Hi, our customers with small moulding presses run three-plate moulds, and many still have someone reaching in for the part and the runner. I want a take-out robot that sits on the fixed platen, gets both out in one mould opening and lets them go beside the press. Plan on 300 a year. Build cost has to stay around 3,000 dollars, or they'll keep using people.

The part side carries up to 2 kg, including the customer's suction tool. That tool bolts on with two M5 screws 40 mm apart, and its load can sit 50 mm in front of the mounting face. The runner weighs up to 0.5 kg. We need at least 400 mm of travel down into the mould and 80 mm along the opening direction. The part is released at least 500 mm to the side of the mould's centreline, facing down. The mould shouldn't wait open more than 3 s. Keep everything under 1,450 mm above the platen, 1,050 mm along the press with all moving parts at their furthest, and 45 kg. The platen has M10 holes in two columns 100 mm apart, three rows at 40 mm pitch. Every press has 0.5 MPa air and single-phase 200 V next to it, and talks in EUROMAP 12 signals.

Moulds change every few days and the presses run three shifts. Setters must be able to reset positions and travels without tools, get the robot out of the crane's way without unbolting it, and run it from a hand control with a stop button. A stop, a power cut or lost air must never let anything raised fall into the mould, and a stop or power cut mustn't drop the part.

# The design

**What the mould and the budget ask**

The worst static case is both loads held out sideways at full reach. The worst shock is both arms stopping together in that position. The arms also need fore-and-aft travel, because the part sits on the moving half and the runner on the fixed half.

1. **Air drives every powered axis.** Swing, two kicks, two arms and wrist would need six servo motors with drives, a large share of 3,000 dollars. Each axis only has to run between two stops, so cylinders and adjustable stops do the job.

2. **The arms swing out instead of traversing.** A traverse needs 500 mm of stroke plus about 260 mm for the frame that carries the arms: some 760 mm of extra rail across the press. A swing needs one shaft and one cylinder. At 60° the tool, 678 mm from the axis, is 678 × sin 60° = 587 mm to the side. A part held 63 mm off the arm's axis and facing down is released 587 − 63 × cos 60° = 555 mm out.

3. **The arms are single-stage.** Raised, their pipe caps stand 1,130 mm above the platen. Telescopic arms would save height that the 1,450 mm limit doesn't ask for.

**Two arms on one beam**

4. **Both carriages share two hardened 16 mm shafts.** The arms are 184 mm apart. Boss ends, bumper and the 90 mm kick use 37 + 5 + 44 + 90 = 176 mm, which leaves 8 mm. With the arms upright, both loaded arms at mid-span would put about 57 N on each shaft and bend its free 482 mm by 0.2 mm. Held out level, their 54 N m (see 10) puts 54 / 0.164 = 330 N on each, which bends it by up to 1.1 mm.

5. **Three ball bushings guide each carriage:** two on the far shaft and one on the near shaft. The short near boss leaves room for the clamp blocks that set arm position and kick. A 20 mm bore cylinder gives 157 N out and 132 N back, and absorbers take both ends.

6. **Hollow 6063 extrusions close the beam.** One section, turned end for end, serves both sides: 300 × 2 × 0.54 m = 324 m a year. The rails are screwed to a milled root bracket and a cast nose.

**Reaching down without sagging**

7. **The carriage casting is the arm cylinder's lower head.** This saves a separate head and mounting. A 30 mm bore gives 353 N down and 297 N up. A 20 mm guide pipe with a 16 mm bore runs beside the 12 mm rod and carries the tubes for the hand.

8. **The guide pipe is steel.** Held out level at full stroke, the tool is 556 mm beyond the lower bush. There 2 kg bends the pipe about 1.2 mm, not counting the rod's help. Aluminium would bend three times as far.

9. **A double-ended absorber stops each arm in 14 mm.** From 1.5 m/s that is at least 1.5² / (2 × 0.014) = 80 m/s², so heavy parts on suction cups must be slowed at the throttles.

**Swinging and facing down**

10. **A 50 mm bore cylinder turns the beam.** It gives 982 N on a 58 mm lever at full swing, or 57 N m. The loads ask 2 × 9.81 × 0.678 + 0.5 × 9.81 × 0.871 = 17.6 N m. Both arms with carriages weigh an estimated 9.2 kg; even with all of that 0.4 m out, the sum is 54 N m. The crank pin moves in a curved slot and sets the swing from 46 to 90°.

11. **The swing shaft is 42CrMo4,** in a 6007 bearing at the front and a 6205 at the rear. Both arms stopping together may bend it with an estimated 450 N m. On the 30 mm seat that is 32M/πd³ = 170 MPa before notch effects; fatigue at its fillet and keyway has to be worked out.

12. **The wrist turns about the arm, not across it.** At a 60° swing its tool face then points within 30° of straight down; a cross axis would leave it 60° off. Two 20 mm pistons push a rack on a pinion of 10 mm pitch radius: 157 N × 10 mm = 1.57 N m. With the load 50 mm before the face and the face 13 mm from the axis, 2 × 9.81 × 0.063 = 1.24 N m is needed.

13. **A wedge closes the runner gripper.** At full stroke 114 N reaches the wedge, which slopes 20° a side: 114 / (2 tan 20°) × 24/51 = 74 N at each fingertip, before friction. Crossed vees leave teeth that hold the sprue.

**Turning away for the crane**

14. **The body turns 90° by hand on a cast-iron pedestal.** An M16 screw clamps a steel plate on both faces. With 200 N on the lever it pulls about 19 kN, which holds 19 kN × 0.15 × (57 + 38 mm) = 270 N m. Two dowels keep the clamp disc from turning, so swivelling can't slacken the lock.

**Stops, air and cables**

15. **Losing power drives no axis.** Closed-centre valves hold swing, kicks, arms and wrist until their trapped air leaks. The gripper valve is detented and the ejector holds itself. Spring-out pins enter the raised arms' brackets when their air is vented.

16. **The body casting has a central web,** with valves on one side and electrics on the other under a sealed steel hood. Two tube bundles loop to the carriages. Two conduits arch to the pipe caps, so the hands' lines run down inside the guide pipes; vacuum has its own steel pipe.

**Making 300 a year**

- Sand-cast, then machined: pedestal in iron; body, carriages and nose in A356. The body needs 1.1° of draft and 3 mm of machining stock. Both its bearing seats are bored in one holding.
- Milled 6061: root bracket, clamp blocks, end brackets, wrist housing and gripper body.
- Turned: shafts, pins, pistons, glands and cylinder parts. Rods and guide pipes are ground and hard-chromed; the pinion is hobbed.
- Laser-cut: brackets and hood in steel. The covers are routed from 2 mm ABS and rolled hot over a form. This avoids large moulds.
- Moulded: the pendant's ABS shells and silicone key mat. These tools are the hardest to justify at this volume.
- Bought: valves, the swing, kick and lock cylinders, absorbers, bearings, seals, fittings, switches, power supply and hose strap.

**Assembly and service**

1. Join swivel plate, clamp disc and body; set them on the pedestal; fit lock screw, hub and lever.
2. Fit swing shaft, bearings and cap, then the root bracket with its kick shafts, then the swing cylinder.
3. Build each carriage with its arm and hand at the bench. Slide on the runner's anchor, carriage and stop, then the main arm's.
4. Close the beam with nose and rails, and glue the hose strap's hook strip along the far rail.
5. Fit valves, electrics and filter, lay tubes and cables, and fit the covers last.

The rod gland unscrews from below to renew the packing.

**Check against the brief**

- Loads of 2 kg and 0.5 kg: wrist torque not shown: 1.57 N m for 1.24 leaves 33 N at the rack for friction, which has to be measured; if it is more, the wrist needs a larger bore. Swing torque missed: 57 N m before friction for an estimated 54, so a tenth lost to friction leaves 51; the masses and both hands' grip at speed are to be tested. The swing cylinder needs a 63 mm bore: 1,559 N × 58 mm = 90 N m. Even if the rod locks put all 11.7 kg another 170 mm out, 54 + 11.7 × 9.81 × 0.17 = 74 N m is asked, plus the arm locks' own weight. The cylinder has to be chosen together with its rod lock, as their length sets the swing axis, and its thicker barrel needs new ways for the tubes and leads beside it.
- Down travel 400 mm: met as stroke, 450 and 468 mm; at the bottom the part tool's face is only 118 mm below the platen's top. You have to tell us how deep your parts sit; deeper ones need a longer hand or more stroke. Kick 80 mm: met, 90 mm.
- Release 500 mm to the side: met from a 53° swing up with the part 50 mm before the face at full stroke, and from 59° at 400 mm; missed at the shortest, 46°, which gives about 440 mm.
- Facing down: met only at 90°; at 60° the face leans 30°. The swing must be set to 90°, unless you tell us that a leaning part will do.
- Mould open 3 s: to be tested. At half the peak arm speed, 2 × 0.6 + 2 × 0.23 + 0.3 = 2.0 s; with the arms held to 1 m/s, 2.6 s.
- Height 1,450 mm: met by the model, about 1,280 mm over the hoses with the arms upright. The higher swing axis for the rod locks may add at most 170 mm, to be checked with the locks chosen.
- Length 1,050 mm: met, 919 mm with the main kick cylinder fully out.
- Mass 45 kg: estimated at 37 kg; a sum of the parts comes nearer 41 kg. To be weighed with the rod locks, larger swing cylinder and taller body, which neither figure includes and for which only 4 kg are left.
- Platen holes, tool holes, air and mains: met, by six 11 mm holes 100 mm apart at 40 mm pitch, two M5 threads 40 mm apart, a regulator for up to 0.85 MPa and a 100 to 240 V supply.
- EUROMAP 12: signals follow it, but the 16-contact socket needs a cable made up on site. To be tested.
- Resetting without tools: met for arm positions, kicks and depths, by six clamp levers; missed for the swing angle, which needs a spanner. A flat hand lever must replace the crank pin's nut in the 27 mm before the body, with teeth along the slot, since at 90° the cylinder pushes the pin straight along it with 1,559 N. Its grip and its clearance to the hoses have to be worked out.
- Clear of the crane: met with the hose strap closed. Left loose, the main hose loop would hang about 260 mm toward the mould. Strapped to the far rail, its tubes reach 131 + 18 + 2 = 151 mm, less than the pedestal's foot with 170 mm. The arches left on each side of the strap stand up from their ties; how far they lean out is to be tested. The strap must come off, and go back on its hook strip, before the robot runs again: kick and swing need the loop's slack.
- Hand control with stop: met in hardware, by twelve keys and a stop button with one contact for the robot and one for the press. The keys' software isn't in the model yet.
- Nothing raised falls: met by the pins for fully raised arms: 353 N of trapped air and all 11.7 kg on one 5 mm pin, 4.5 mm out, make 172 MPa, under the 205 MPa yield of stainless 304. Missed part-way up, where only trapped air holds an arm and it may sink; the swing has no brake either, so a swung-out beam may sink back toward the mould. Missed too for the loads when air is lost: suction goes, and the gripper's spring opens it. Arms and swing need spring-applied rod locks, sized for load and trapped air. Only 18 mm of each arm's rod and 30 mm of the swing cylinder's lie free for them, so the swing axis must be raised to make room. The gripper must close by spring and open by air, on a larger piston: around the 15 mm wedge, air would lift the present one with 69 N, against the 114 N that now closes it. The suction tool needs spring-closed fingers within its 2 kg, with their own air line from the gripper's valve, as all eight valves are taken.
- Part kept at a stop or power cut: met while the air supply lasts. A cut that stops the compressor too ends the suction, so this also needs the spring-closed fingers.
- Three shifts: life to be tested, above all of bushings and the gripper's closing spring.
- 3,000 dollars: not costed; the parts must be priced for 300 a year before release. Air drives, sand castings, one rail section and cut covers serve it; three rod locks work against it.

Other trade-offs: the 450 N m shock exceeds the pivot lock's 270 N m, so the 6 mm index pin takes the rest, about 180 / 0.056 = 3.2 kN; this must be tested. Fixed restrictors must hold the arms to 1 m/s: 450 × (1 / 1.5)² = 200 N m, for a mould wait of 2 × 0.9 + 2 × 0.23 + 0.3 = 2.6 s. Their bore has to be found by trial: valves, tubes and throttles hold the air back too, and too small a hole would take the wait past 3 s. The lock holds that at a friction of 0.15; at 0.1 it holds 180 N m, and the pin takes 20 / 0.056 = 0.4 kN. Sensor plugs with the same pin-out are told apart only by labels. Crossed, they could let the press close on a lowered arm, so they need coded housings. A second slot allows a swing to the other side, but the wrist would then face up and need mirroring.

The model that follows doesn't have these changes yet. We can't release the robot to you without the rod locks and the higher swing axis they need, spring grips, larger swing cylinder, restrictors, hand lever, coded plugs and the keys' software.

design.py (build123d, millimetres) builds the pieces and their assembly, and ends with product, the parts list, where each made piece names the folder of its shop programs. Its other words: bodies: what moves as one, the first standing still; joins: how the copies of a body hold; joints: a tree, each at 0 in the pose drawn; stops: copies that meet at the end of a range; loops: pins that close a linkage; couples: gears, screws, belts and cables; followers: pushed along until they touch; springs: their two ends; order: each copy with the way it comes from, and how far; show: about six seconds of the product at work; stands: false if it is held, hung or bolted down; mounted: what a wall, door or bench holds; yearly: how many are made in a year; spec: the ratings, loads, sizes and flows of such a product; drives: what moves each axis; tools: tool points with their payload; harnesses: wires and cables with their ends, holds and runs, cut to length. Part 1 of 5:

FILE: design.py
"""Twin-arm pneumatic swing robot that takes part and runner out of an injection mould."""

import contextlib
import functools
import math
from collections import defaultdict

from build123d import *


X, Y, Z = Vector(1, 0, 0), Vector(0, 1, 0), Vector(0, 0, 1)
CUT, COMMON = Mode.SUBTRACT, Mode.INTERSECT

# Axes
BODY_Z, SWING_Z = 160, 560  # the body's underside and the swing axis, above the platen
ARM_Y = {"runner": -310, "main": -494}
PIVOT_RANGE, SWING_RANGE, WRIST_RANGE, KICK_STROKE, LOCK_STROKE = 90, 90, 90, 90, 8
ARM_STROKE = {"runner": 468, "main": 450}  # as the stop clamps are set; a clamp slid down its pipe shortens the stroke
AIR = 0.5  # MPa

# Threads, fits and seals
G18, G14 = 9.73, 13.16  # ISO 228 G1/8 and G1/4
PITCH = {3: 0.5, 4: 0.7, 5: 0.8, 6: 1, 8: 1.25, 10: 1.5, 12: 1.75, 16: 2, G18: 0.907, G14: 1.337}
CLEAR = {3: 3.4, 4: 4.5, 5: 5.5, 6: 6.6, 8: 9, 10: 11, 16: 17, 20: 20.5}
COUNTERBORE = {5: 10, 6: 11, 8: 14}
LEAD_IN, SLIT, PLAY, PRESS = 0.5, 1.5, 0.04, 0.03
PIN_PRESS, CHROME_FIT = 0.02, 0.06  # small dowels; rods are ground this much under size, and are f7 once chromed
CORD, GROOVE_W, GROOVE_DEPTH = 2, 2.6, 1.7  # O-rings, squeezed 15%; the depth counts from the bore
FACE_CORD, FACE_DEPTH = 1.5, 1.2  # O-rings under caps, squeezed 20%
DRAFT = 1.5

# Pedestal and base pivot
FOOT_W, FOOT_FRONT, FOOT_REAR, FOOT_T = 125, -170, 45, 16
FOOT_BOLTS = [(x, FOOT_FRONT + row) for x in (-50, 50) for row in (15, 55, 95)]
COLUMN_W, COLUMN_WALL = 72, 7
COLUMN_LOW, COLUMN_HIGH = (10, -107, 29), (138, -61, 55)  # height, front, rear
RIB_T, RIB = 14, [(-166, 10), (-100, 10), (-58, 137), (-70, 137)]
TABLE_W, TABLE_Z, TABLE_T = 145, 147, 13
WINDOW_X, WINDOW_Y, WINDOW_H = 14, -48, 22
SPIGOT_D, SPIGOT_H, LAND_D, LAND_BORE, LAND_H = 26, 3.5, 132, 94, 3
DISC_HUB_D, DISC_D, DISC_SEAT, DISC_GAP, DISC_PIN_R = 62, 90, 6.5, 0.5, 22
STOP_R, STOP_PIN_D, STOP_DEPTH = 52, 8, 5
LOCK_M, LOCK_SEAT_Z, LOCK_HEAD_D, LOCK_HEAD_H, LOCK_SHANK = 16, 134, 32, 9, 28
LOCK_FLATS, LOCK_HEX_H, HUB_D, HUB_H = 17, 23, 44, 22
LEVER_D, LEVER_REACH, LEVER_Z, LEVER_ANGLE = 14, 230, 110, 50
LEVER_THROW = 96  # to the front edge of its window
INDEX_R, INDEX_M, INDEX_PIN_D, INDEX_STROKE, INDEX_L = 56, 12, 6, 6, 26
SWIVEL_BOLTS = [(x, y) for x in (-60, 60) for y in (-48, 48)]

# Body, from its underside
AXIS_H = SWING_Z - BODY_Z
BODY_FRONT, BODY_REAR, HEAD_REAR = -76, 96, 56
BELLY_X, BELLY_H, SIDE_R = 92, 100, 1050
HEAD_R = SIDE_R - math.hypot(SIDE_R - BELLY_X, AXIS_H - BELLY_H)
BACK = [(99, 205, 500), (80, 325, 400), (58, 400, 150), (54, 455)]  # the rear wall's curve
ROOM = [(-67, 13, 28), (87, 13, 28), (87, 205, 300), (70, 300, 60), (42, 366, 18), (-36, 366, 40), (-67, 310, 40)]
WEB_T, WEB_H, WEB_WINDOW = 8, 232, (28, 72, 42, 92)
CAST_STOCK = 3
BEARING_D, BEARING_BORE, BEARING_W, CORE_D = 52, 25, 15, 44  # 6205 at the rear
FRONT_D, FRONT_BORE, FRONT_W, FRONT_CORNER, FRONT_SHOULDER = 62, 35, 14, 1, 41  # 6007 at the front, where the beam bends the shaft most
CAP_D, CAP_H, CAP_SCREW = 76, 18, 23
RING_D, RING_T, RING_SCREW = 80, 4, 25
CAP_SCREWS, RING_SCREWS = ([(a * half, b * half) for a in (1, -1) for b in (1, -1)] for half in (CAP_SCREW, RING_SCREW))
COVER_T, COVER_LOW, COVER_TOP, COVER_FRONT = 2, 9, 345, -73
COVER_REAR = [(93, COVER_LOW, 4), (93, 205, 450), (72, COVER_TOP, 4)]
COVER_SCREWS = [(-66, 16), (86, 16), (-66, 337), (64, 337)]
COVER_NOTCH = (-48, 54, 312)  # lets the tubes out on the far side, above the electrics' hood
HOOD_T, HOOD_H, HOOD_LOW, HOOD_SIDES, HOOD_REACH, SEAL_T, SEAL_W = 1, 258, 214, (-61, 72), 77, 3, 14
HOOD_SCREWS, HOOD_TAB, SEAL_SIDES = [(-40, 221), (56, 221)], (-46, 62, 226), (-67, 77.5)
HOOD_LEADS, LEAD_HOLE = {"main up": (-50, -42), "gripped": (-50, -20), "runner up": (-50, 16)}, 7
HOOD_SIDE_LEADS, DRAIN_AT = {"vacuum": (42, 245), "ejector": (58, 245)}, (79, 10)
TAIL_H, TAIL_PIN_D, TAIL_FLATS, TAIL_FLATS_Z = 20, 14, 24, 18  # the swing cylinder's lower pivot
HANDLE_X, HANDLE_H, HANDLE_PITCH = -14, 202, 112
EXHAUSTS = [(32, 160), (32, 130)]
AIR_INLET, AIR_INLET_Y, BULKHEAD_M, BULKHEAD_L = (0, 332), 72, 16, 32
EJECTOR_AT, EJECTOR_WINDOW, EJECTOR_PORTS, EJECTOR_SCREW = (26, 250), (18, 36), 11, 24
PRESS_SOCKET, MAINS_INLET, INLET_CUTOUT, INLET_SCREW = (52, 84), (-32, 62), (28, 48), 20
EYES = [(-18, 8), (-72, 8)]
GROMMET_AT, GROMMET_D, GLAND_AT = (60, 48), 26, (-60, 44)
MANIFOLD_Y, MANIFOLD_H, MANIFOLD_SIZE = 14, 116, (54, 132, 62)
MANIFOLD_SCREWS = [(y, h) for y in (-60, 44) for h in (8, 54)]
PORT_ROWS, STATION_PITCH, FIRST_STATION = (16, 38), 12, -49
STATIONS = ["swing", "main kick", "main arm", "wrist", "gripper", "runner kick", "runner arm", "locks"]
SUPPLY_Y, SUPPLY_H, SUPPLY_SIZE, SUPPLY_SCREW = -20, 68, (78, 51, 28), 30
BOARD_Y, BOARD_H, BOARD_SIZE, BOARD_T, STANDOFF_H = 10, 166, (136, 116), 1.6, 8
BOARD_HOLES = [(x, y) for x in (-63, 63) for y in (-53, 53)] + [(0, 0)]
EARTH_AT = (50, 28)

# Swing drive
CRANK = 70  # as it is set, the angle pin lies this far beside and below the swing axis
CYLINDER_Y, SWING_BORE, SWING_BARREL_D, SWING_ROD_D = -132, 50, 58, 16
SWING_CAPS, SWING_NOSE, SWING_PORTS = (18, 58, 185, 218), 232, (36, 202)
TAIL_DROP, SWING_STROKE = AXIS_H - TAIL_H, 100
SWING_SWITCHES = [(SWING_CAPS[1] + SWING_CAPS[2] + side * SWING_STROKE) / 2 for side in (-1, 1)]  # over the piston's magnet at each end
SWING_LENGTH = math.hypot(CRANK, TAIL_DROP - CRANK)
SET_LEAN = math.degrees(math.asin(CRANK / SWING_LENGTH))
SLOT_LEANS, SLOT_W = (5.9, 18.3), 12.4  # the cylinder's lean at the slot's ends, for swings of 90 and 46 degrees
EYE_R, EYE_T, EYE_SHANK, EYE_BORE = 20, 22, 48, 30
SHAFT_SEAT_D, SHAFT_COLLAR_D, KEY = 30, 50, (8, 7, 32)  # DIN 6885 key
COLLAR_FILLET, SHAFT_TAPER, SHAFT_WASHER_T = 2, (17, 85), 12
PLATE_T, PLATE_Y = 12, -109
SWING_PLATE = [(30, -81, 100), (105, -95, 4), (118, -72, 6), (98, -53, 6), (62, -47, 12), (50, -27)]
PLATE_SCREWS = (-42, -24, 24, 42)

# Beam, from the swing axis
ROOT_Y, ROOT_T, BEAM_HALF_W, BEAM_HALF_H = -100, 46, 112, 27
RAIL_END, RAIL_W, RAIL_TOP, RAIL_LOW, RAIL_WALL, RAIL_BACK = -650, 19, 29, -28, 2.2, 4
RAIL_SLOPE = ((18, 13), (5, RAIL_TOP))  # the face that carries the scale
RAIL_SCREW_Z, NOSE_SCREW_Y, RAIL_DOWEL = 14, 12, 5
ROOT_EAR_T, RAIL_PORTS, RAIL_HOLLOW = 10, [(7, 17), (7, -20)], (-15, 12)  # the rails are screwed to the root from behind
RAIL_L = ROOT_Y - ROOT_EAR_T - RAIL_END
NOSE_TONGUE, NOSE_T, NOSE_NOTCH = 22, 13, (52, 108, -3)
SHAFT_X, SHAFT_D, SHAFT_IN_ROOT, SHAFT_IN_NOSE = 82, 16, 20, 16
SHAFT_REAR = ROOT_Y - ROOT_T + SHAFT_IN_ROOT
SHAFT_L = SHAFT_REAR - (RAIL_END + NOSE_TONGUE - SHAFT_IN_NOSE)
SCALE_L, SCALE_W, SCALE_T, SCALE_Y, TICK_PITCH, TICK = 460, 16, 0.8, -398, 10, 0.3
SHEET_T, BEND_R = 3, 3
HOSE_PLATE = [(52, -28, 4), (130, -28, 4), (132, 40, 20), (150, 98, 5), (116, 110, 5), (104, 133, 5), (72, 133, 5), (60, 62, 12), (-20, 62, 5), (-20, 32, 5), (52, 32, 6)]
HOSE_PLATE_SCREWS = [(62, -14), (62, 14), (94, 0)]
HOSE_TIES = {"runner": (88, 108, 9), "main": (126, 82, 20), "trunk": (0, 47, 90)}  # x, z, lean
STRAP_L, STRAP_W, STRAP_T = 300, 16, 3  # the hose strap, on its hook strip

# Carriage, from its guide pipe at the height of the shafts
BUSHING_D, BUSHING_L, BOSS_R = 28, 37, 20  # LM16UU
NEAR_HALF, FAR_ENDS, EAR_HALF = 20, (-37, 44), 3
NEAR_ENDS, NEAR_RIM_D = (-NEAR_HALF, 22), 36
CLIP_D, CLIP_T, CLIP_GROOVE, CLIP_LIP = 29.4, 1.2, 1.3, 1.2  # DIN 472 circlips shut the bushings in
BUSHING_MOUTHS = [(Vector(x, y, 0), way) for x, ends in ((SHAFT_X, NEAR_ENDS), (-SHAFT_X, FAR_ENDS)) for y, way in zip(ends, (Y, -Y))]
CARRIAGE_TOP, CARRIAGE_LOW, CARRIAGE_STOCK = -25, -122, 2
CARRIAGE_WEB = [(-96, -8), (-62, -76, 8), (-44, -112), (0, -112), (20, -82, 6), (50, -72), (50, -46), (20, -46), (10, -32), (-56, -32, 6), (-70, 6)]
CARRIAGE_WING = [(44, -74, 5), (62, -72, 8), (86, -36, 10), (98, -6), (72, 6), (48, -16, 8), (48, -40), (44, -46)]
CARRIAGE_EAR = [(50, -36), (88, -10), (88, 74, 17), (50, 74, 17)]
TUBE_X, DAMPER_X, DAMPER_SEAT, DAMPER_TOP = -44, 33, -88, -48
TUBE_BOSS_D, PIPE_BOSS_D = 45, 36
PAD_X, PAD_SCREWS, POINTER_AT = -67, [(-9, -108), (9, -108)], (96, 30)
POINTER_ARM, LOWER_PORT_Z = 23, -84
KICK_AT = {"main": (72, 48), "runner": (104, -48)}
KICK_BORE, KICK_D, KICK_L, KICK_PORTS = 20, 22, 62 + KICK_STROKE, (-10, -143)
KICK_M, KICK_NOSE, KICK_CAP_D, KICK_FLATS, KICK_ROD, KICK_THREAD = 20, 13, 27, 24, 41, 18  # the Japanese round series in bore 20
KICK_PLATE_T, KICK_PLATE_SCREWS = 5, [(68, -44), (76, -28)]
BLOCK_T, BLOCK_TOP, BLOCK_LOW, BLOCK_SCREW_X = 20, 24, -18, 13
LUG_T, ROD_SPACER, HEEL_X = 8, 30, BEAM_HALF_W - SHAFT_X - 0.5
ANCHOR_Y, STOP_Y = {"runner": -268, "main": -460}, {"runner": -412, "main": -590}
ABSORBER_AT, RETURN_ABSORBER_AT, ABSORBER_L, ABSORBER_STROKE = (57, -28), (78, -38), 47, 8

# Arms; heights above the platen, raised
ARM_BORE, TUBE_D, TUBE_TOP, HEAD_H, HEAD_M, HEAD_FLATS = 30, 35, 1048, 20, 32, 32
TUBE_M, TUBE_PILOT_D, TUBE_PILOT, TUBE_DEPTH, TUBE_TIP, TUBE_RING_Z = 34, 34.6, 22, 38, 4, -11
ROD_D, ROD_FLATS, ROD_FLATS_Z, PISTON_H, PISTON_Z = 12, 10, 11, 24, 1002
GLAND_D, GLAND_M, GLAND_L, GLAND_COLLAR, GLAND_FLATS = 18, 20, 20, (26, 4), 24
HEAD_RING_Z, WEAR_RING_Z, CUP_ZS, CUP_BORE, CUP_W = -17, 9, (2.5, 18), 22, 3.5
PIPE_D, PIPE_BORE, PIPE_TOP, PIPE_LIFT, PIPE_BUSH = 20, 16, 1112, 2, (26, 25)
PIPE_CAP_D, PIPE_CAP_H, PIPE_THREAD, HOSE_D = 26, 30, 12, 13
BRACKET_Z, BRACKET_H, BRACKET_HALF, BRACKET_ENDS = 396, 20, 13, (-62, 29, 44)
HAND_SCREWS, PINCH_X = [(-32, -7), (24, -7)], 15
PIPE_PILOT, RAMP_L, RAMP_H, RAMP_DEEP, RAMP_ANGLE = 9, 9, 9, 7, 30
CLAMP_H, CLAMP_HALF, CLAMP_R, CLAMP_TIP, CLAMP_SCREW_X = 24, 13, 15, 44, 20
CLAMP_NUT = (13, 8)
DAMPER_L, DAMPER_STROKE, DAMPER_HEAD, COLLAR_H = 96, 14, 10, 22  # the stroke in use, 1 short of the absorber's own
ARM_SCALE_Z, ARM_SCALE_L, ARM_SCALE_ARC, ARM_SCALE_TURN, ARM_TICK_START = 860, 170, 44, 50, 4
VACUUM_Y, VACUUM_D, VACUUM_WALL, BRIDGE_Z, BRIDGE_H = 32, 8, 2, 1078, 20
FOOT_SCREWS = (-32, -14.5)
SENSOR_AT, SENSOR_SIZE, SENSOR_SCREWS = (-31, -150), (34, 17, 17), (-10, 2)

# Wrist
WRIST_Z, WRIST_HALF_L, WRIST_HALF_H, WRIST_SIDES, WRIST_CAP_T = 360, 39, 15, (-19, 22), 5
WRIST_BORE, PINION_Y, RACK_Y, WRIST_PORT_X, WRIST_BUMPER = 20, -5, 7.5, 34, (10, 3)
WRIST_RELIEF_D, WRIST_RELIEF_X, WRIST_CAP_RING = WRIST_BORE + 0.8, 31.4, WRIST_BORE + 1  # the pistons' O-rings pass the ports without touching
MODULE, TEETH, FACE_W, BACKLASH, RACK_GAPS = 1, 20, 10, 0.1, 10
RACK_TRAVEL = math.pi * MODULE * TEETH * WRIST_RANGE / 360
RACK_PITCH_LINE = RACK_Y - PINION_Y - MODULE * TEETH / 2
RACK_HALF, RACK_RING, PEG_D, PEG_L = 19, 2.7, 5, 4.5  # the small pistons sit on pegs
PINION_POCKET, PINION_D, PINION_TOP_D, WRIST_BUSH_D, WRIST_BUSH_FLANGE = 23, 10, 8, 13, (16, 1.5)
WRIST_CAP_SCREWS = [(y, z) for y in (-15.5, 18.5) for z in (-11.5, 11.5)]
TOOL_TOP, TOOL_SIZE, TOOL_HOLES, TOOL_HOLES_Z, TOOL_PIN_Z, TOOL_PORT = 342, (76, 26, 26), 40, -10, -7, (28, -19)

# Gripper, from the top of its body
GRIPPER_Z, GRIPPER_SIZE, GRIPPER_BORE, GRIPPER_CAP_H = 303, (36, 26, 107), 20, 20
GRIPPER_SCREWS = [(x, y) for x in (-14, 14) for y in (-9.5, 9.5)]
HANGER_BAR_H, HANGER_FACE, HANGER_SCREWS = 22, -3, [(-12, 33), (6, 33)]
SPRING_SEAT, SLOT_TOP, SLOT_R, WEDGE_D, WEDGE_ANGLE, WEDGE_HEAD, WEDGE_GAP = -45, -57, 4.5, 15, 20, 12, 0.1
FINGER_PIVOT, FINGER_L, FINGER_T, JAW_W, FINGER_OPEN = (9, -95), 51, 10, 22, 13
ROLLER_AT, ROLLER_D, ROLLER_W, FINGER_SPRING_Z = (1.9, 24), 8, 4, -9
GRIPPER_PORT_X, GRIP_SENSOR_SCREWS, WEDGE_RING_Z, MAGNET_D = 24, (-14, -26), -7, 15
TOOTH_PITCH, TOOTH_H = 3.5, 1.5
TOOTH_ROWS, TOOTH_FILES = [2.5 - FINGER_L + k * TOOTH_PITCH for k in range(8)], [(k - 2.5) * TOOTH_PITCH for k in range(6)]  # the vees between the jaws' teeth

# Air preparation, above the platen
FILTER_AT, FILTER_PORT_Z, FILTER_HALF, FILTER_NECK = (132, 118, 550), -22, 22, 36
BRACKET_Y = HEAD_REAR + CAP_H
VACUUM_SWITCH_AT, VACUUM_SWITCH_SCREWS = (102, 577), (-9, 9)
STAY_X, STAY_Z, STAY_TIES = -96, 600, {"main": -30, "trunk": 4, "runner": 40}
STAY_LEAN = {"main": 30, "trunk": 20, "runner": 0}

# Pendant, from its parting plane
PENDANT_AT, PENDANT_TOP, PENDANT_LOW, PENDANT_WALL = (0, -470, 21.5), 17, 20, 2.5
PENDANT_END = 50
PENDANT = [(-176, -57, 10), (-102, -57, 10), (-88, -44, 10), (PENDANT_END, -44, 11), (PENDANT_END, 44, 11), (-112, 44, 6), (-112, 102, 16), (-176, 102, 16)]
PENDANT_SCREWS = [(x, y) for x in (-164, -90, 30) for y in (-33, 27)]
PENDANT_FEET, PENDANT_FOOT_H = [(x, y) for x in (-112, 6) for y in (-22, 22)], 1.5
PENDANT_BOARD, PENDANT_BOARD_Z = (-170, 36, -39, 33), 7
KEYS, KEY_SIZE, MAT_T = [(x, y) for x in (-68, -44, -20, 4) for y in (-25, -3, 19)], (18, 17), 5.9
KEY_POCKET, KEY_WEB = (22, 20.5), 0.55
LAMP_WINDOW = (-156, -102, -42, 24)
STOP_BUTTON_AT, KEY_SWITCH_AT, PANEL_HOLE, BOOT_D = (-140, 78), (-159, 49), 16.2, 16.2


# Features. They work on the part that is being built, and note holes, threads and turned outlines on it for the machinist.

NOTES = []


def piece(make):
    """Builds a piece once, and keeps the notes of its features with it."""

    @functools.cache
    @functools.wraps(make)
    def built(*sizes):
        NOTES.append([])
        part = make(*sizes)
        part.features = NOTES.pop()
        return part

    return built


def note(kind, **sizes):
    NOTES[-1].append({"kind": kind, **sizes})


def frame(at, way=Z, across=None):
    """The place at a point, with its z along way and its x along across."""
    return Location(Plane(origin=at, z_dir=way, x_dir=across))


def front(y=0):
    """A plane for outlines in (x, z), which are extruded toward -y."""
    return Plane.XZ.offset(-y)


def outline(points, plane=Plane.XY):
    """A face through corners (u, v), or (u, v, radius) where they are rounded."""
    with BuildSketch(plane) as sketch:
        Polygon(*[p[:2] for p in points], align=None)
        for u, v, radius in (p for p in points if len(p) == 3 and p[2]):
            fillet(sketch.vertices().sort_by_distance((u, v))[0], radius)
    face = sketch.sketch.face()
    return face if face.normal_at().dot(plane.z_dir) > 0 else -face


def rectangle(u0, u1, v0, v1, radius=0):
    return [(u0, v0, radius), (u1, v0, radius), (u1, v1, radius), (u0, v1, radius)]


def centred(u, v, width, height, radius=0):
    return rectangle(u - width / 2, u + width / 2, v - height / 2, v + height / 2, radius)


def mirrored(half):
    """The corners of an outline that is symmetric about u = 0."""
    return half + [(-p[0], *p[1:]) for p in half[::-1] if p[0]]


def prism(points, plane, length, mode=Mode.ADD, taper=0, both=False):
    extrude(outline(points, plane), length, both=both, taper=taper, mode=mode)


def block(x0, x1, y0, y1, z0, z1, radius=0, mode=Mode.ADD):
    prism(rectangle(x0, x1, y0, y1, radius), Plane.XY.offset(z0), z1 - z0, mode)


def boss(at, way, d, length, mode=Mode.ADD, taper=0):
    plane = Plane(origin=at, z_dir=way)
    far = d / 2 - length * math.tan(math.radians(taper))
    add(Solid.make_cone(d / 2, far, length, plane) if taper else Solid.make_cylinder(d / 2, length, plane), mode=mode)


def hexagon(at, way, flats, length, mode=Mode.ADD):
    corners = [polar(flats / math.sqrt(3), 60 * k) for k in range(6)]
    prism(corners, Plane(origin=at, z_dir=way), length, mode)


def slot(a, b, width, plane, depth, mode=CUT):
    with BuildSketch(plane) as sketch:
        SlotCenterPoint(((a[0] + b[0]) / 2, (a[1] + b[1]) / 2), b, width)
    extrude(sketch.sketch, depth, dir=plane.z_dir, mode=mode)


def polar(radius, angle):
    return radius * math.cos(math.radians(angle)), radius * math.sin(math.radians(angle))


def spun(points, at=(0, 0, 0), way=Z, mode=Mode.ADD):
    """Revolves corners (diameter, height[, radius]) about way."""
    half = outline([(p[0] / 2, *p[1:]) for p in points], Plane.XZ)
    revolve(frame(at, way) * half, Axis(at, way), mode=mode)


def turned(outside, inside=None):
    """A turned piece: corners (diameter, z) of its outside and of its bore, both from the lower end up."""
    inside = inside or [(0, outside[0][1]), (0, outside[-1][1])]
    note("turned", outside=outside, inside=inside)
    spun(outside + inside[::-1])


def stepped(start, *steps, ends=LEAD_IN):
    """Corners of a stepped shaft or bore from start through steps (diameter, up to z), chamfered at its ends; a bore's chamfer is negative."""
    corners, z = [], start
    for d, top in steps:
        corners, z = corners + [(d, z), (d, top)], top
    (d0, z0), (d1, z1) = corners[0], corners[-1]
    return [(d0 - 2 * ends, z0), (d0, z0 + abs(ends)), *corners[1:-1], (d1, z1 - abs(ends)), (d1 - 2 * ends, z1)] if ends else corners


def point_of(d):
    """The length of a 140 degree drill point."""
    return d / 2 * math.tan(math.radians(20))


def drill(at, way, d, depth, through=False, sink=0):
    """A drilled hole; sink is the diameter of its 90 degree countersink."""
    note("drill", at=Vector(at), way=way, d=d, depth=depth, through=through, sink=sink)
    mouth = [(sink, 0), (d, (sink - d) / 2)] if sink else [(d, 0)]
    spun([(0, 0), *mouth, (d, depth), (0, depth + (0 if through else point_of(d)))], at, way, CUT)


def clearance(at, way, m, depth):
    drill(at, way, CLEAR[m], depth, through=True)


def counterbore(at, way, d, depth):
    """A flat-bottomed hole or spot face."""
    note("counterbore", at=Vector(at), way=way, d=d, depth=depth)
    boss(at, way, d, depth, CUT)


def seat(at, way, d, depth, through=False, lead=LEAD_IN):
    """A reamed or bored H7 hole with a lead-in."""
    note("seat", at=Vector(at), way=way, d=d, depth=depth, through=through, lead=lead)
    mouth = [(d + 2 * lead, 0), (d, lead)] if lead else [(d, 0)]
    floor = [(d, depth + 1), (0, depth + 1 + point_of(d))] if d < 8 and not through else [(d, depth), (0, depth)]
    spun([(0, 0), *mouth, *floor], at, way, CUT)


def tap(at, way, m, depth, pitch=None, through=False, drilled=None):
    """A tapped hole; a blind one is drilled three pitches deeper, or as deep as drilled says."""
    pitch = pitch or PITCH[m]
    core = round((m - pitch) * 20) / 20
    drilled = drilled or (depth if through else depth + 3 * pitch)
    note("tap", at=Vector(at), way=way, d=m, depth=depth, pitch=pitch, core=core, drilled=drilled, through=through)
    below = [(core, depth), (core, drilled)] if drilled > depth else []
    spun([(0, 0), (m, 0), (m, depth), *below, (0, drilled + (0 if through or core > 25 else point_of(core)))], at, way, CUT)


def ring_lead_in(at, way, d, wide, angle=15):
    """A shallow cone, which lets an O-ring into a bore unharmed."""
    depth = (wide - d) / 2 / math.tan(math.radians(angle))
    note("cone", at=Vector(at), way=way, d=d, wide=wide, depth=depth)
    spun([(0, 0), (wide, 0), (d, depth), (0, depth)], at, way, CUT)


def ring_seat(at, way, d, width):
    """A groove for an O-ring or a circlip in a bore, about its middle."""
    note("ring", at=Vector(at), way=way, d=d, width=width)
    boss(Vector(at) - way * width / 2, way, d, width, CUT)


def spanner_flats(across, z0, z1):
    for side in (1, -1):
        block(*sorted((side * across / 2, side * across)), -across, across, z0, z1, mode=CUT)


def thread(m, z0, z1, pitch=None, male=True):
    """Notes a thread on the piece's own axis, from its free end z0."""
    note("thread", at=Vector(0, 0, z0), way=Z if z1 > z0 else -Z, d=m, depth=abs(z1 - z0), pitch=pitch or PITCH[m], male=male)


def flange(t, angle=90, radius=BEND_R):
    """For a sheet on z = 0 that is bent up along the x axis: the plane of its flange's outer face, with v running on from the bend."""
    centre = Pos(0, 0, t + radius)
    return Plane(centre * Rot(angle, 0, 0) * centre.inverse())


def bend(x0, x1, t, angle=90, radius=BEND_R):
    note("bend", x0=x0, x1=x1, angle=angle, radius=radius)
    revolve(outline(rectangle(x0, x1, 0, t), Plane.XZ), Axis((0, 0, t + radius), X), angle)


# Pedestal and base pivot


def column_section(z, inset=0):
    (z0, front0, rear0), (z1, front1, rear1) = COLUMN_LOW, COLUMN_HIGH
    share = (z - z0) / (z1 - z0)
    y0, y1 = front0 + (front1 - front0) * share + inset, rear0 + (rear1 - rear0) * share - inset
    half = COLUMN_W / 2 - inset
    return outline(mirrored([(0, y0), (half, y0 + 1.5, 14 - inset), (half, y1 - 1.5, 30 - inset), (0, y1)]), Plane.XY.offset(z))


def lever_window():
    prism(rectangle(WINDOW_Y, 80, LEVER_Z - WINDOW_H / 2, LEVER_Z + WINDOW_H / 2, 5), Plane(origin=(COLUMN_W / 2 + 1, 0, 2 * LEVER_Z), x_dir=Y, z_dir=-X), COLUMN_W / 2 + 1 - WINDOW_X, CUT, taper=2)


@piece
def pedestal_outside():
    with BuildPart() as foot:
        prism(mirrored([(0, FOOT_FRONT), (FOOT_W / 2, FOOT_FRONT + 1.5, 10), (FOOT_W / 2, FOOT_REAR - 1.5, 58), (0, FOOT_REAR)]), Plane.XY.offset(-10), 40)
        prism(rectangle(-200, 80, -CAST_STOCK, FOOT_T), Plane.YZ, FOOT_W, COMMON, taper=1.2, both=True)
    with BuildPart() as table:
        prism(mirrored([(0, -TABLE_W / 2 - 1), (TABLE_W / 2, -TABLE_W / 2 + 1, 6), (TABLE_W / 2, TABLE_W / 2 - 1, 6), (0, TABLE_W / 2 + 1)]), Plane.XY.offset(TABLE_Z - 20), 40)
        prism(rectangle(-TABLE_W, TABLE_W, TABLE_Z - TABLE_T, TABLE_Z + CAST_STOCK), Plane.YZ, TABLE_W, COMMON, taper=1.2, both=True)
    with BuildPart() as part:
        loft([column_section(COLUMN_LOW[0]), column_section(COLUMN_HIGH[0])], ruled=True)
        prism(RIB, Plane.YZ, RIB_T / 2, taper=12, both=True)
        add(foot.part)
        fillet(part.edges(Select.NEW), 5)
        add(table.part)
        lever_window()
    return part.part


@piece
def pedestal_hollow():
    with BuildPart() as part:
        loft([column_section(-CAST_STOCK - 1, COLUMN_WALL), column_section(LOCK_SEAT_Z - 2, COLUMN_WALL)], ruled=True)
        lever_window()
    return part.part


@piece
def make_pedestal():
    with BuildPart() as part:
        add(pedestal_outside())
        add(pedestal_hollow(), mode=CUT)
        block(-200, 200, -200, 200, 0, TABLE_Z, mode=COMMON)
        for x, y in FOOT_BOLTS:  # the platen's pattern: six M10 in columns 100 apart
            clearance((x, y, 0), Z, 10, FOOT_T)
        counterbore((0, 0, 0), Z, HUB_D + 1, LOCK_SEAT_Z)
        seat((0, 0, TABLE_Z), -Z, SPIGOT_D, SPIGOT_H + 0.5)
        clearance((0, 0, TABLE_Z), -Z, LOCK_M, TABLE_Z - LOCK_SEAT_Z)
        for side in (1, -1):
            seat((0, side * DISC_PIN_R, TABLE_Z), -Z, STOP_PIN_D - PIN_PRESS, TABLE_T - 4)
        with BuildSketch(Plane.XY.offset(TABLE_Z)):  # the stop pin's groove
            SlotArc(Edge.make_circle(STOP_R, start_angle=0, end_angle=PIVOT_RANGE), STOP_PIN_D + 0.3)
        extrude(amount=STOP_DEPTH, dir=-Z, mode=CUT)
        tap((-INDEX_R, 0, TABLE_Z), -Z, INDEX_M, TABLE_T, 1.5, through=True)
    return part.part


@piece
def make_swivel_plate():
    top = BODY_Z - TABLE_Z
    with BuildPart() as part:
        prism(centred(0, 0, TABLE_W, TABLE_W, 6), Plane.XY.offset(LAND_H), top - LAND_H)
        boss((0, 0, 0), Z, LAND_D, LAND_H)
        boss((0, 0, 0), Z, LAND_BORE, DISC_GAP, CUT)  # relieved, so that it grips far out
        boss((0, 0, DISC_SEAT), Z, DISC_D + 1, top, CUT)
        seat((0, 0, DISC_SEAT), -Z, DISC_HUB_D, DISC_SEAT, through=True)
        seat((STOP_R, 0, 0), Z, STOP_PIN_D - PRESS, top, through=True)
        for angle in (180, 180 - PIVOT_RANGE):  # the index plunger finds the working place and the turned-away one
            seat((*polar(INDEX_R, angle), 0), Z, INDEX_PIN_D + 0.1, top, through=True)
        for x, y in SWIVEL_BOLTS:
            drill((x, y, LAND_H), Z, CLEAR[8], top - LAND_H, through=True, sink=18)
    return part.part


@piece
def make_clamp_disc():
    """The pivot's journal and the lock screw's nut. Two dowels keep it from turning, so swivelling doesn't slacken the lock,
    and the plate is gripped on both faces: 200 N on the lever and a greased screw give 19 kN, which holds 270 N m."""
    top = BODY_Z - TABLE_Z - DISC_GAP
    with BuildPart() as part:
        turned(stepped(-SPIGOT_H, (SPIGOT_D - PLAY, DISC_GAP), (DISC_HUB_D - 2 * PLAY, DISC_SEAT), (DISC_D, top)))
        tap((0, 0, -SPIGOT_H), Z, LOCK_M, top + SPIGOT_H, through=True)
        for side in (1, -1):
            seat((0, side * DISC_PIN_R, DISC_GAP), Z, STOP_PIN_D + PLAY, top - DISC_GAP, through=True)
    return part.part


@piece
def make_lock_screw():
    """A socket spanner runs it in by its hexagon."""
    with BuildPart() as part:
        turned(stepped(-LOCK_HEAD_H - LOCK_HEX_H, (LOCK_FLATS + 3, -LOCK_HEAD_H), (LOCK_HEAD_D, 0), (LOCK_M, LOCK_SHANK), ends=1.2))
        thread(LOCK_M, LOCK_SHANK, 6)
        with BuildSketch(Plane.XY.offset(-LOCK_HEAD_H)):
            Circle(LOCK_HEAD_D)
            RegularPolygon(LOCK_FLATS / 2 - 0.1, 6, major_radius=False, rotation=30, mode=CUT)
        extrude(amount=-LOCK_HEX_H, mode=CUT)
    return part.part


def double_hexagon():
    corner = LOCK_FLATS / math.sqrt(3)
    return [polar(LOCK_FLATS / 2 / math.cos(math.radians(15)) if k % 2 else corner, 15 * k) for k in range(24)]


@piece
def make_lever_hub():
    """Goes onto the tightened screw in steps of 30 degrees, so that the lever stands in its window."""
    with BuildPart() as part:
        turned(stepped(-HUB_H / 2, (HUB_D, HUB_H / 2), ends=1), stepped(-HUB_H / 2, (LOCK_FLATS, HUB_H / 2), ends=0))
        prism(double_hexagon(), Plane.XY, HUB_H, CUT, both=True)
        tap((HUB_D / 2, 0, 0), -X, LEVER_D, HUB_D / 2 - 2, 1.5, through=True, drilled=HUB_D / 2 + 0.5)
    return part.part


@piece
def make_lock_lever():
    """From its tip, which is screwed through the hub against the lock screw."""
    with BuildPart() as part:
        turned(stepped(0, (LEVER_D, LEVER_REACH - LOCK_FLATS / 2), ends=1))
        thread(LEVER_D, 0, 17, 1.5)
    return part.part


# Body and covers


def side_point(h, y=0, side=1, out=0):
    """The point of the body's curved side at height h, and the way out of it."""
    lean = math.asin((h - BELLY_H) / SIDE_R)
    way = Vector(side * math.cos(lean), 0, math.sin(lean))
    return Vector(side * (BELLY_X - SIDE_R), y, BELLY_H) + way * (SIDE_R + out), way


@piece
def body_casting():
    """The body as it leaves the sand, but for the cored bore; it is parted at x = 0."""
    low = side_point(-10)[0]
    shoulder = side_point(BELLY_H + (AXIS_H - BELLY_H) * SIDE_R / (SIDE_R - HEAD_R))[0]
    depth = BELLY_X + 2 - WEB_T / 2
    inward = Plane(origin=(BELLY_X + 2, 0, 0), x_dir=-Y, z_dir=-X)
    with BuildPart() as room:
        prism([(-y, h, r) for y, h, r in ROOM], inward, depth, taper=1.1)
        fillet(room.faces().sort_by(Axis.X)[0].edges(), 3)
    with BuildPart() as part:
        with BuildSketch(Plane.XZ):
            with BuildLine():
                ThreePointArc((low.X, low.Z), (BELLY_X, BELLY_H), (shoulder.X, shoulder.Z))
                RadiusArc((shoulder.X, shoulder.Z), (0, AXIS_H + HEAD_R), -HEAD_R)
                Polyline((0, AXIS_H + HEAD_R), (0, low.Z), (low.X, low.Z))
            make_face()
        extrude(amount=120, both=True)
        y0 = BODY_FRONT - CAST_STOCK
        prism([(y0, BACK[-1][1]), (y0, -CAST_STOCK), (BACK[0][0], -CAST_STOCK), *BACK], Plane.YZ, BELLY_X + 2, COMMON, taper=1.1)
        prism(rectangle(84, BACK[0][0] - 0.5, EJECTOR_AT[1] - 36, EJECTOR_AT[1] + 35, 4), Plane.YZ, EJECTOR_AT[0] + 15, taper=DRAFT)  # the ejector's pad
        add(room.part, mode=CUT)
        web = inward.offset(depth)
        prism([(58, WEB_H, 12), (-73, WEB_H, 12), (-61, 298, 50), (-36, 358, 12), (31, 358, 32), (58, 308, 32)], web, WEB_T / 2, CUT, taper=5)
        y0, y1, h0, h1 = WEB_WINDOW
        prism(rectangle(-y1, -y0, h0, h1, 10), web, WEB_T / 2, CUT, taper=5)
        mirror(about=Plane.YZ)
        spun([(0, 0), (32, 0), (32, 28, 6), (0, 31)], (0, BODY_FRONT + 4, TAIL_H), Y)  # boss for the tail pin
    return part.part


@piece
def make_body():
    wall = 16
    with BuildPart() as part:
        add(body_casting())
        block(-100, 100, BODY_FRONT, BODY_REAR, 0, 500, mode=COMMON)
        boss((0, HEAD_REAR, AXIS_H), Y, CAP_D + 2, 30, CUT)
        seat((0, BODY_FRONT, AXIS_H), Y, FRONT_D, FRONT_W + 0.5)
        seat((0, BODY_FRONT, AXIS_H), Y, BEARING_D, HEAD_REAR - BODY_FRONT, through=True, lead=0)
        for x, h in RING_SCREWS:
            tap((x, BODY_FRONT, AXIS_H + h), Y, 4, 10)
        for x, h in CAP_SCREWS:
            tap((x, HEAD_REAR, AXIS_H + h), -Y, 5, 12)
        for x, y in SWIVEL_BOLTS:
            tap((x, y, 0), Z, 8, 18, through=True)
        for side in (1, -1):  # drains
            drill((side * DRAIN_AT[0], DRAIN_AT[1], 0), Z, 5, 18, through=True)
        tap((0, BODY_FRONT, TAIL_H), Y, 16, 23)
        counterbore((GROMMET_AT[0], BODY_FRONT, GROMMET_AT[1]), Y, GROMMET_D, wall)
        tap((GLAND_AT[0], BODY_FRONT, GLAND_AT[1]), Y, 16, 12, 1.5, through=True)
        for side in (1, -1):
            tap((HANDLE_X + side * HANDLE_PITCH / 2, BODY_REAR, HANDLE_H), -Y, 6, 13, through=True)
        for x, h in EXHAUSTS:
            drill((x, BODY_REAR, h), -Y, 20, 12, through=True)
        for x, h in EYES:
            tap((x, BODY_REAR, h), -Y, 6, 13)
        tap((PRESS_SOCKET[0], BODY_REAR, PRESS_SOCKET[1]), -Y, 20, 12, 1.5, through=True)
        prism(centred(*MAINS_INLET, *INLET_CUTOUT, 3.5), front(BODY_REAR), 13, CUT)  # IEC 60320 C14 module
        for side in (1, -1):
            tap((MAINS_INLET[0] + side * INLET_SCREW, BODY_REAR, MAINS_INLET[1]), -Y, 3, 7, drilled=13, through=True)
        x, h = AIR_INLET
        counterbore((x, AIR_INLET_Y + 12, h), -Y, 24, 12)
        tap((x, AIR_INLET_Y, h), -Y, BULKHEAD_M, BULKHEAD_L, 1, drilled=BULKHEAD_L + 4, through=True)
        x, h = EJECTOR_AT
        prism(centred(x, h, *EJECTOR_WINDOW, 7), front(BODY_REAR), 20, CUT)
        for side in (1, -1):
            tap((x, BODY_REAR, h + side * EJECTOR_SCREW), -Y, 4, 10, drilled=22, through=True)
        for side in (1, -1):
            for y, h in COVER_SCREWS:
                at, way = side_point(h, y, side)
                tap(at, -way, 4, 10)
        for y, h in MANIFOLD_SCREWS:
            tap((WEB_T / 2, MANIFOLD_Y + y, MANIFOLD_H + h), -X, 4, WEB_T, through=True)
        for u, v in BOARD_HOLES:
            tap((-WEB_T / 2, BOARD_Y - u, BOARD_H + v), X, 3, WEB_T, through=True)
        for side in (1, -1):
            tap((-WEB_T / 2, SUPPLY_Y, SUPPLY_H + side * SUPPLY_SCREW), X, 3, WEB_T, through=True)
        tap((-WEB_T / 2, *EARTH_AT), X, 4, WEB_T, through=True)
        for y, h in HOOD_SCREWS:
            tap((-WEB_T / 2, y, h), X, 3, WEB_T, through=True)
    return part.part


def cover_outline(side):
    y0, y1, h = COVER_NOTCH
    notch = [(y1, COVER_TOP, 3), (y1, h, 12), (y0, h, 12), (y0, COVER_TOP, 3)] if side < 0 else []
    return [(COVER_FRONT, COVER_LOW, 4), *COVER_REAR, *notch, (COVER_FRONT, COVER_TOP, 4)]


def cover(side):
    """A sheet rolled to the body's side."""
    with BuildPart() as part:
        with BuildSketch(Plane.XZ):
            with BuildLine():
                arcs = [[side_point(h, 0, side, out)[0] for h in (0, BELLY_H, AXIS_H)] for out in (0, COVER_T)]
                inner, outer = (ThreePointArc(*[(p.X, p.Z) for p in arc]) for arc in arcs)
                Line(inner @ 0, outer @ 0)
                Line(inner @ 1, outer @ 1)
            make_face()
        extrude(amount=120, both=True)
        prism(cover_outline(side), Plane.YZ, 120, COMMON, both=True)
        for y, h in COVER_SCREWS:
            boss(*side_point(h, y, side, -1), 5, COVER_T + 2, CUT)
    return part.part


@piece
def make_valve_cover():
    return cover(1)


@piece
def make_board_cover():
    return cover(-1)


HOOD_BEND_H = HOOD_H - 2 * HOOD_T
HOOD_ROOF = flange(HOOD_T, radius=HOOD_T)


@piece
def make_electrics_hood():
    """Parts board and supply from the tube way above them. x runs along -y; y runs up its leg to the bend."""
    (y0, y1), out = HOOD_SIDES, lambda x: x - WEB_T / 2 - 2 * HOOD_T
    tab0, tab1, high, low = *HOOD_TAB[:2], HOOD_TAB[2] - HOOD_BEND_H, HOOD_LOW - HOOD_BEND_H
    with BuildPart() as part:
        prism([(-y1, 0), (-y1, high, 3), (-tab1, high, 2), (-tab1, low, 3), (-tab0, low, 3), (-tab0, high, 2), (-y0, high, 3), (-y0, 0)], Plane.XY, HOOD_T)
        bend(-y1, -y0, HOOD_T, radius=HOOD_T)
        prism([(-y1, 0), (-y0, 0), (-y0, out(HOOD_REACH), 3), (-y1, out(HOOD_REACH), 3)], HOOD_ROOF, HOOD_T)
        for places, d in ((HOOD_SCREWS, CLEAR[3]), (HOOD_SIDE_LEADS.values(), LEAD_HOLE)):
            for y, h in places:
                boss((-y, h - HOOD_BEND_H, 0), Z, d, HOOD_T, CUT)
        for x, y in HOOD_LEADS.values():
            boss(HOOD_ROOF.from_local_coords((-y, out(-x), 0)), -Y, LEAD_HOLE, HOOD_T, CUT)
    return part.part


@piece
def make_hood_seal():
    """Lies on the hood's rim, and presses on the body's walls and the cover."""
    (y0, y1), x0, x1, w = SEAL_SIDES, round(side_point(HOOD_H, side=-1)[0].X - 0.3, 1), -WEB_T / 2 - 3, SEAL_W
    with BuildPart() as part:
        prism([(x1, y0 + 1.2), (x1, y0 + w), (x0 + w, y0 + w, 4), (x0 + w, y1 - w, 4), (x1, y1 - w), (x1, y1 - 1.2), (x0, y1), (x0, y0)], Plane.XY, SEAL_T)
    return part.part


# Swing joint


@piece
def make_bearing_ring():
    with BuildPart() as part:
        turned(stepped(0, (RING_D, RING_T)), stepped(0, (FRONT_D - 6, RING_T), ends=0))
        for x, y in RING_SCREWS:
            clearance((x, y, RING_T), -Z, 4, RING_T)
    return part.part


@piece
def make_bearing_cap():
    spigot = 1.8  # leaves the bearings 0.2 of end float
    with BuildPart() as part:
        turned(stepped(-spigot, (BEARING_D - 0.1, 0), (CAP_D, CAP_H)), [(BEARING_D - 6, -spigot), (BEARING_D - 6, CAP_H - 3), (0, CAP_H - 3), (0, CAP_H)])
        for x, y in CAP_SCREWS:
            clearance((x, y, CAP_H), -Z, 5, CAP_H)
    return part.part


BEARING_SPAN = HEAD_REAR - 2 - BODY_FRONT  # over both bearings
KEY_AT = ROOT_Y - ROOT_T / 2 - BODY_FRONT


@piece
def make_swing_shaft():
    """Along z from the front bearing's shoulder."""
    root, tip = ROOT_Y - BODY_FRONT, ROOT_Y - BODY_FRONT - ROOT_T + 1
    hub, large, small = SHAFT_SEAT_D - 0.02, FRONT_BORE + 0.01, BEARING_BORE + 0.01  # journals k5
    fillets = {(hub, root): COLLAR_FILLET, (large, 0): FRONT_CORNER}
    with BuildPart() as part:
        head = stepped(tip, (hub, root), (SHAFT_COLLAR_D, -8), (FRONT_SHOULDER, 0), (large, SHAFT_TAPER[0]), ends=1)
        tail = stepped(SHAFT_TAPER[1], (small, BEARING_SPAN - 1), (22.6, BEARING_SPAN + 2), (BEARING_BORE, BEARING_SPAN + 15), ends=1)
        turned([(*corner, fillets.get(corner, 0)) for corner in head + tail[1:]])
        thread(BEARING_BORE, BEARING_SPAN + 15, BEARING_SPAN + 2, 1.5)
        tap((0, 0, tip), Z, 10, 24)
        width, _, length = KEY
        slot((0, KEY_AT - (length - width) / 2), (0, KEY_AT + (length - width) / 2), width - PRESS, front(SHAFT_SEAT_D / 2), 4)  # DIN 6885, P9
    return part.part


@piece
def make_bearing_spacer():
    length, wide = BEARING_SPAN - FRONT_W - BEARING_W, SHAFT_TAPER[1] - FRONT_W
    with BuildPart() as part:
        turned(stepped(0, (FRONT_SHOULDER, wide + 6), (31, length)), stepped(0, (26, length), ends=0))
        counterbore((0, 0, 0), Z, FRONT_BORE + 1, wide)
    return part.part


@piece
def make_shaft_washer():
    with BuildPart() as part:
        turned(stepped(0, (42, SHAFT_WASHER_T)), stepped(0, (CLEAR[10], SHAFT_WASHER_T), ends=0))
    return part.part


@piece
def make_tail_pin():
    eye = BODY_FRONT - CYLINDER_Y - 10.2
    with BuildPart() as part:
        turned(stepped(-20, (16, -4), (13, 0), (30, eye), (TAIL_PIN_D - PLAY, eye + 20.4), (12, eye + 21.75), (TAIL_PIN_D - PLAY, eye + 25), ends=1))
        thread(16, -20, -4)
        spanner_flats(TAIL_FLATS, TAIL_FLATS_Z - 8, TAIL_FLATS_Z + 8)
    return part.part


@piece
def make_angle_pin():
    """Along z from its collar's face on the swing plate."""
    with BuildPart() as part:
        turned(stepped(-28, (12, 0), (24, 5), (14, 8), (10, 26), (8, 27.05), (10, 30), ends=0.8))
        thread(12, -28, -9)
    return part.part


@piece
def make_rod_eye():
    with BuildPart() as part:
        prism(mirrored([(12, -EYE_SHANK, 2), (12, -28, 10), (EYE_R, -14, 20), (EYE_R, EYE_R, EYE_R - 0.5)]), Plane.XY.offset(-EYE_T / 2), EYE_T)
        seat((0, 0, EYE_T / 2), -Z, EYE_BORE - 0.02, EYE_T - 2)  # N7, for two 6200 bearings
        drill((0, 0, EYE_T / 2), -Z, 25, EYE_T, through=True)
        tap((0, -EYE_SHANK, 0), Y, 14, 21, 1.5)
    return part.part


@piece
def make_swing_plate():
    """In the plane of the swing, about its axis. The angle pin's place in a slot sets the angle, and the slot the side.
    The slots are arcs about the cylinder's tail pin, so that the arms stand upright at every setting."""
    under = Plane.XY.offset(-PLATE_T / 2)
    with BuildPart() as part:
        prism(mirrored(SWING_PLATE), under, PLATE_T)
        with BuildSketch(under.shift_origin((0, -TAIL_DROP, -PLATE_T / 2))):
            for side in (1, -1):
                start, end = sorted(90 + side * lean for lean in SLOT_LEANS)
                SlotArc(Edge.make_circle(SWING_LENGTH, start_angle=start, end_angle=end), SLOT_W)
        extrude(amount=PLATE_T, dir=Z, mode=CUT)
        for x in PLATE_SCREWS:
            tap((x, -BEAM_HALF_H, 0), -Y, 6, 15)
    return part.part

# Beam


@piece
def make_root_bracket():
    with BuildPart() as part:
        block(-BEAM_HALF_W, BEAM_HALF_W, -ROOT_T, 0, -BEAM_HALF_H, BEAM_HALF_H)
        ear = [(12, -BEAM_HALF_H, 4), (RAIL_W + 0.5, -8, 60), (*RAIL_SLOPE[0], 4), (7, BEAM_HALF_H, 2)]
        prism(mirrored([(BEAM_HALF_W + x, z, r) for x, z, r in ear]), front(), ROOT_EAR_T)
        seat((0, -ROOT_T, 0), Y, SHAFT_SEAT_D, ROOT_T, through=True)
        boss((0, 0, 0), -Y, SHAFT_SEAT_D + 2 * COLLAR_FILLET, COLLAR_FILLET, CUT, taper=45)  # clears the shaft's fillet
        block(-(KEY[0] + PLAY) / 2, (KEY[0] + PLAY) / 2, -ROOT_T, 0, 0, SHAFT_SEAT_D / 2 + 3.3, mode=CUT)
        for side in (1, -1):
            seat((side * SHAFT_X, -ROOT_T, 0), Y, SHAFT_D, SHAFT_IN_ROOT)
            counterbore((side * SHAFT_X, 0, 0), -Y, COUNTERBORE[8], 10)
            clearance((side * SHAFT_X, 0, 0), -Y, 8, ROOT_T - SHAFT_IN_ROOT)
            for x, z in RAIL_PORTS:
                clearance((side * (BEAM_HALF_W + x), 0, z), -Y, 6, ROOT_EAR_T)
        for x in PLATE_SCREWS:
            counterbore((x, PLATE_Y - ROOT_Y, BEAM_HALF_H), -Z, COUNTERBORE[6], 7)
            clearance((x, PLATE_Y - ROOT_Y, BEAM_HALF_H), -Z, 6, 2 * BEAM_HALF_H)
        for x, z in HOSE_PLATE_SCREWS:
            tap((x, 0, z), -Y, 5, 11)
    return part.part


def rail(root):
    """A hollow extrusion along y, about its middle; x = 0 is its inner face, and root the way to the end that carries the beam."""
    half, w = RAIL_L / 2, RAIL_WALL
    (x0, z0), (x1, z1) = RAIL_SLOPE
    low, top = RAIL_HOLLOW
    nose = root * (NOSE_SCREW_Y - half)
    with BuildPart() as part:
        prism([(0, RAIL_LOW, 0.5), (12, RAIL_LOW, 4), (RAIL_W + 0.5, -8, 60), (x0, z0, 4), (x1, z1, 2), (0, z1, 0.5)], front(half), RAIL_L)
        prism([(RAIL_BACK, low, 1), (16.7 - w, low, 2), (RAIL_W + 0.5 - w, -7.7, 20), (x0 - w, top, 2), (RAIL_BACK, top, 1)], front(half), RAIL_L, CUT)
        for x, z in RAIL_PORTS:
            boss((x, half, z), -Y, 5, RAIL_L, CUT)
            tap((x, root * half, z), -root * Y, 6, 18)
        for z in (RAIL_SCREW_Z, -RAIL_SCREW_Z):
            counterbore((RAIL_W, nose, z), -X, COUNTERBORE[6], RAIL_W - RAIL_BACK)
            clearance((RAIL_BACK, nose, z), -X, 6, RAIL_BACK)
        seat((RAIL_W + 0.5, nose, 0), -X, RAIL_DOWEL, RAIL_W + 0.5, through=True, lead=0)
    return part.part


@piece
def make_near_rail():
    return rail(1)


@piece
def make_far_rail():
    return rail(-1)


def nose_outline(half_w, top, low, drop=0):
    """The nose across the beam, with the dip that the main arm's tubes pass over."""
    x0, x1, floor = NOSE_NOTCH
    return mirrored([(half_w - 7, low, 4), (half_w, -8, 40), (half_w - 1.5, top - 14, 4), (half_w - 13, top, 3), (x1 - 6, top, 8), (x0, floor - drop, 12)])


@piece
def nose_casting():
    """Parted at y = 0, where the rails end."""
    x0, x1, floor = NOSE_NOTCH
    half_w = BEAM_HALF_W + RAIL_W + 0.5
    with BuildPart() as part:
        prism(nose_outline(half_w, RAIL_TOP, RAIL_LOW), front(), NOSE_T + 6, taper=6)
        crown = 1800  # the face is crowned across the beam, and leans out at its top
        lean = Vector(0, *polar(1, 97))
        boss(Vector(0, crown - NOSE_T, 0).rotate(Axis.X, 7) - lean * 60, lean, 2 * crown, 120, COMMON)
        back = Plane(origin=(0, 0, 0), x_dir=-X, z_dir=Y)
        prism(nose_outline(half_w, RAIL_TOP, RAIL_LOW), back, NOSE_TONGUE + 2, taper=2)
    return part.part


@piece
def make_beam_nose():
    with BuildPart() as part:
        add(nose_casting())
        block(-150, 150, NOSE_TONGUE, 40, -40, 40, mode=CUT)
        for side in (1, -1):
            block(*sorted((side * BEAM_HALF_W, side * 150)), 0, 40, -40, 40, mode=CUT)
            seat((side * SHAFT_X, NOSE_TONGUE, 0), -Y, SHAFT_D, SHAFT_IN_NOSE + 1)
            for z in (RAIL_SCREW_Z, -RAIL_SCREW_Z):
                tap((side * BEAM_HALF_W, NOSE_SCREW_Y, z), -side * X, 6, 14)
            seat((side * BEAM_HALF_W, NOSE_SCREW_Y, 0), -side * X, RAIL_DOWEL - PRESS, 10)
    return part.part


@piece
def make_kick_shaft():
    with BuildPart() as part:
        turned(stepped(0, (SHAFT_D - 0.02, SHAFT_L), ends=1))  # g6
        tap((0, 0, 0), Z, 8, 18)
    return part.part


def scale_ticks():
    """The place and length of each tick."""
    count = (SCALE_L - 10) // TICK_PITCH
    return [((k - count / 2) * TICK_PITCH, 6 if k % 5 else 11) for k in range(count + 1)]


@piece
def make_scale():
    with BuildPart() as part:
        block(-SCALE_L / 2, SCALE_L / 2, -SCALE_W, 0, 0, SCALE_T, 1)
        with BuildSketch(Plane.XY.offset(SCALE_T)):
            for x, length in scale_ticks():
                with Locations((x, -1 - length / 2)):
                    Rectangle(TICK, length)
        extrude(amount=-TICK, mode=CUT)
    return part.part


def tie_slots(u, v, lean, plane, gap=14):
    """Two slots with a bridge between them, for a cable tie."""
    along, across = Vector(*polar(2, 90 - lean)), Vector(*polar(gap / 2, -lean))
    for side in (1, -1):
        a, b = (Vector(u, v) + across * side + along * end for end in (1, -1))
        slot((a.X, a.Y), (b.X, b.Y), 3.5, plane, SHEET_T)


@piece
def make_hose_plate():
    with BuildPart() as part:
        prism(HOSE_PLATE, Plane.XY, SHEET_T)
        for x, y in HOSE_PLATE_SCREWS:
            boss((x, y, 0), Z, CLEAR[5], SHEET_T, CUT)
        for x, y in RAIL_PORTS:
            boss((BEAM_HALF_W + x, y, 0), Z, CLEAR[6], SHEET_T, CUT)
        for name, (x, y, lean) in HOSE_TIES.items():
            for shift in (0,) if name == "trunk" else (-28, -14, 0, 14):
                dx, dy = polar(shift, 90 - lean)
                tie_slots(x + dx, y + dy, lean, Plane.XY)
    return part.part


def clamp_block(corners, through=True):
    """A slit block on the near kick shaft, drawn shut by a clamp lever."""
    prism(corners, front(BLOCK_T / 2), BLOCK_T)
    seat((0, -BLOCK_T / 2, 0), Y, SHAFT_D, BLOCK_T, through=True)
    clearance((BLOCK_SCREW_X, 0, BLOCK_TOP), -Z, 6, BLOCK_TOP - SLIT / 2)
    tap((BLOCK_SCREW_X, 0, 0), -Z, 6, -BLOCK_LOW, through=through)
    block(0, HEEL_X + 1, -BLOCK_T, BLOCK_T, -SLIT / 2, SLIT / 2, mode=CUT)


@piece
def make_kick_stop():
    """Its heel runs along the near rail, and keeps the tongue in line with the absorber while the lever is slack."""
    x, z = ABSORBER_AT[0] - SHAFT_X, ABSORBER_AT[1]
    with BuildPart() as part:
        clamp_block([(HEEL_X, BLOCK_LOW, 2), (HEEL_X, BLOCK_TOP, 2), (2, BLOCK_TOP, 3), (-14, 10, 8), (x - 6, z + 8, 8), (x - 6, z - 5, 2), (x + 3.5, z - 5, 2), (x + 11, BLOCK_LOW, 5.5)])
    return part.part


def absorber_thread():
    x, z = RETURN_ABSORBER_AT
    tap((x - SHAFT_X, -BLOCK_T / 2, z), Y, 10, BLOCK_T, 1, through=True)


@piece
def make_main_anchor():
    (x, z), (u, v) = ((x - SHAFT_X, z) for x, z in (KICK_AT["main"], RETURN_ABSORBER_AT))
    with BuildPart() as part:
        clamp_block([(21, BLOCK_LOW, 2), (21, BLOCK_TOP, 2), (x + 9, BLOCK_TOP, 6.5), (x + 9, z + 10, 8), (x - 9, z + 10, 8), (x - 9, 10, 10), (u - 10, BLOCK_LOW, 10), (u - 10, v - 10, 8), (u + 10, v - 10, 8), (u + 10, BLOCK_LOW, 5.5)])
        block(x - 12, x + 12, LUG_T - BLOCK_T / 2, BLOCK_T, z - 12, z + 12, mode=CUT)
        clearance((x, LUG_T - BLOCK_T / 2, z), -Y, 8, LUG_T)
        absorber_thread()
    return part.part
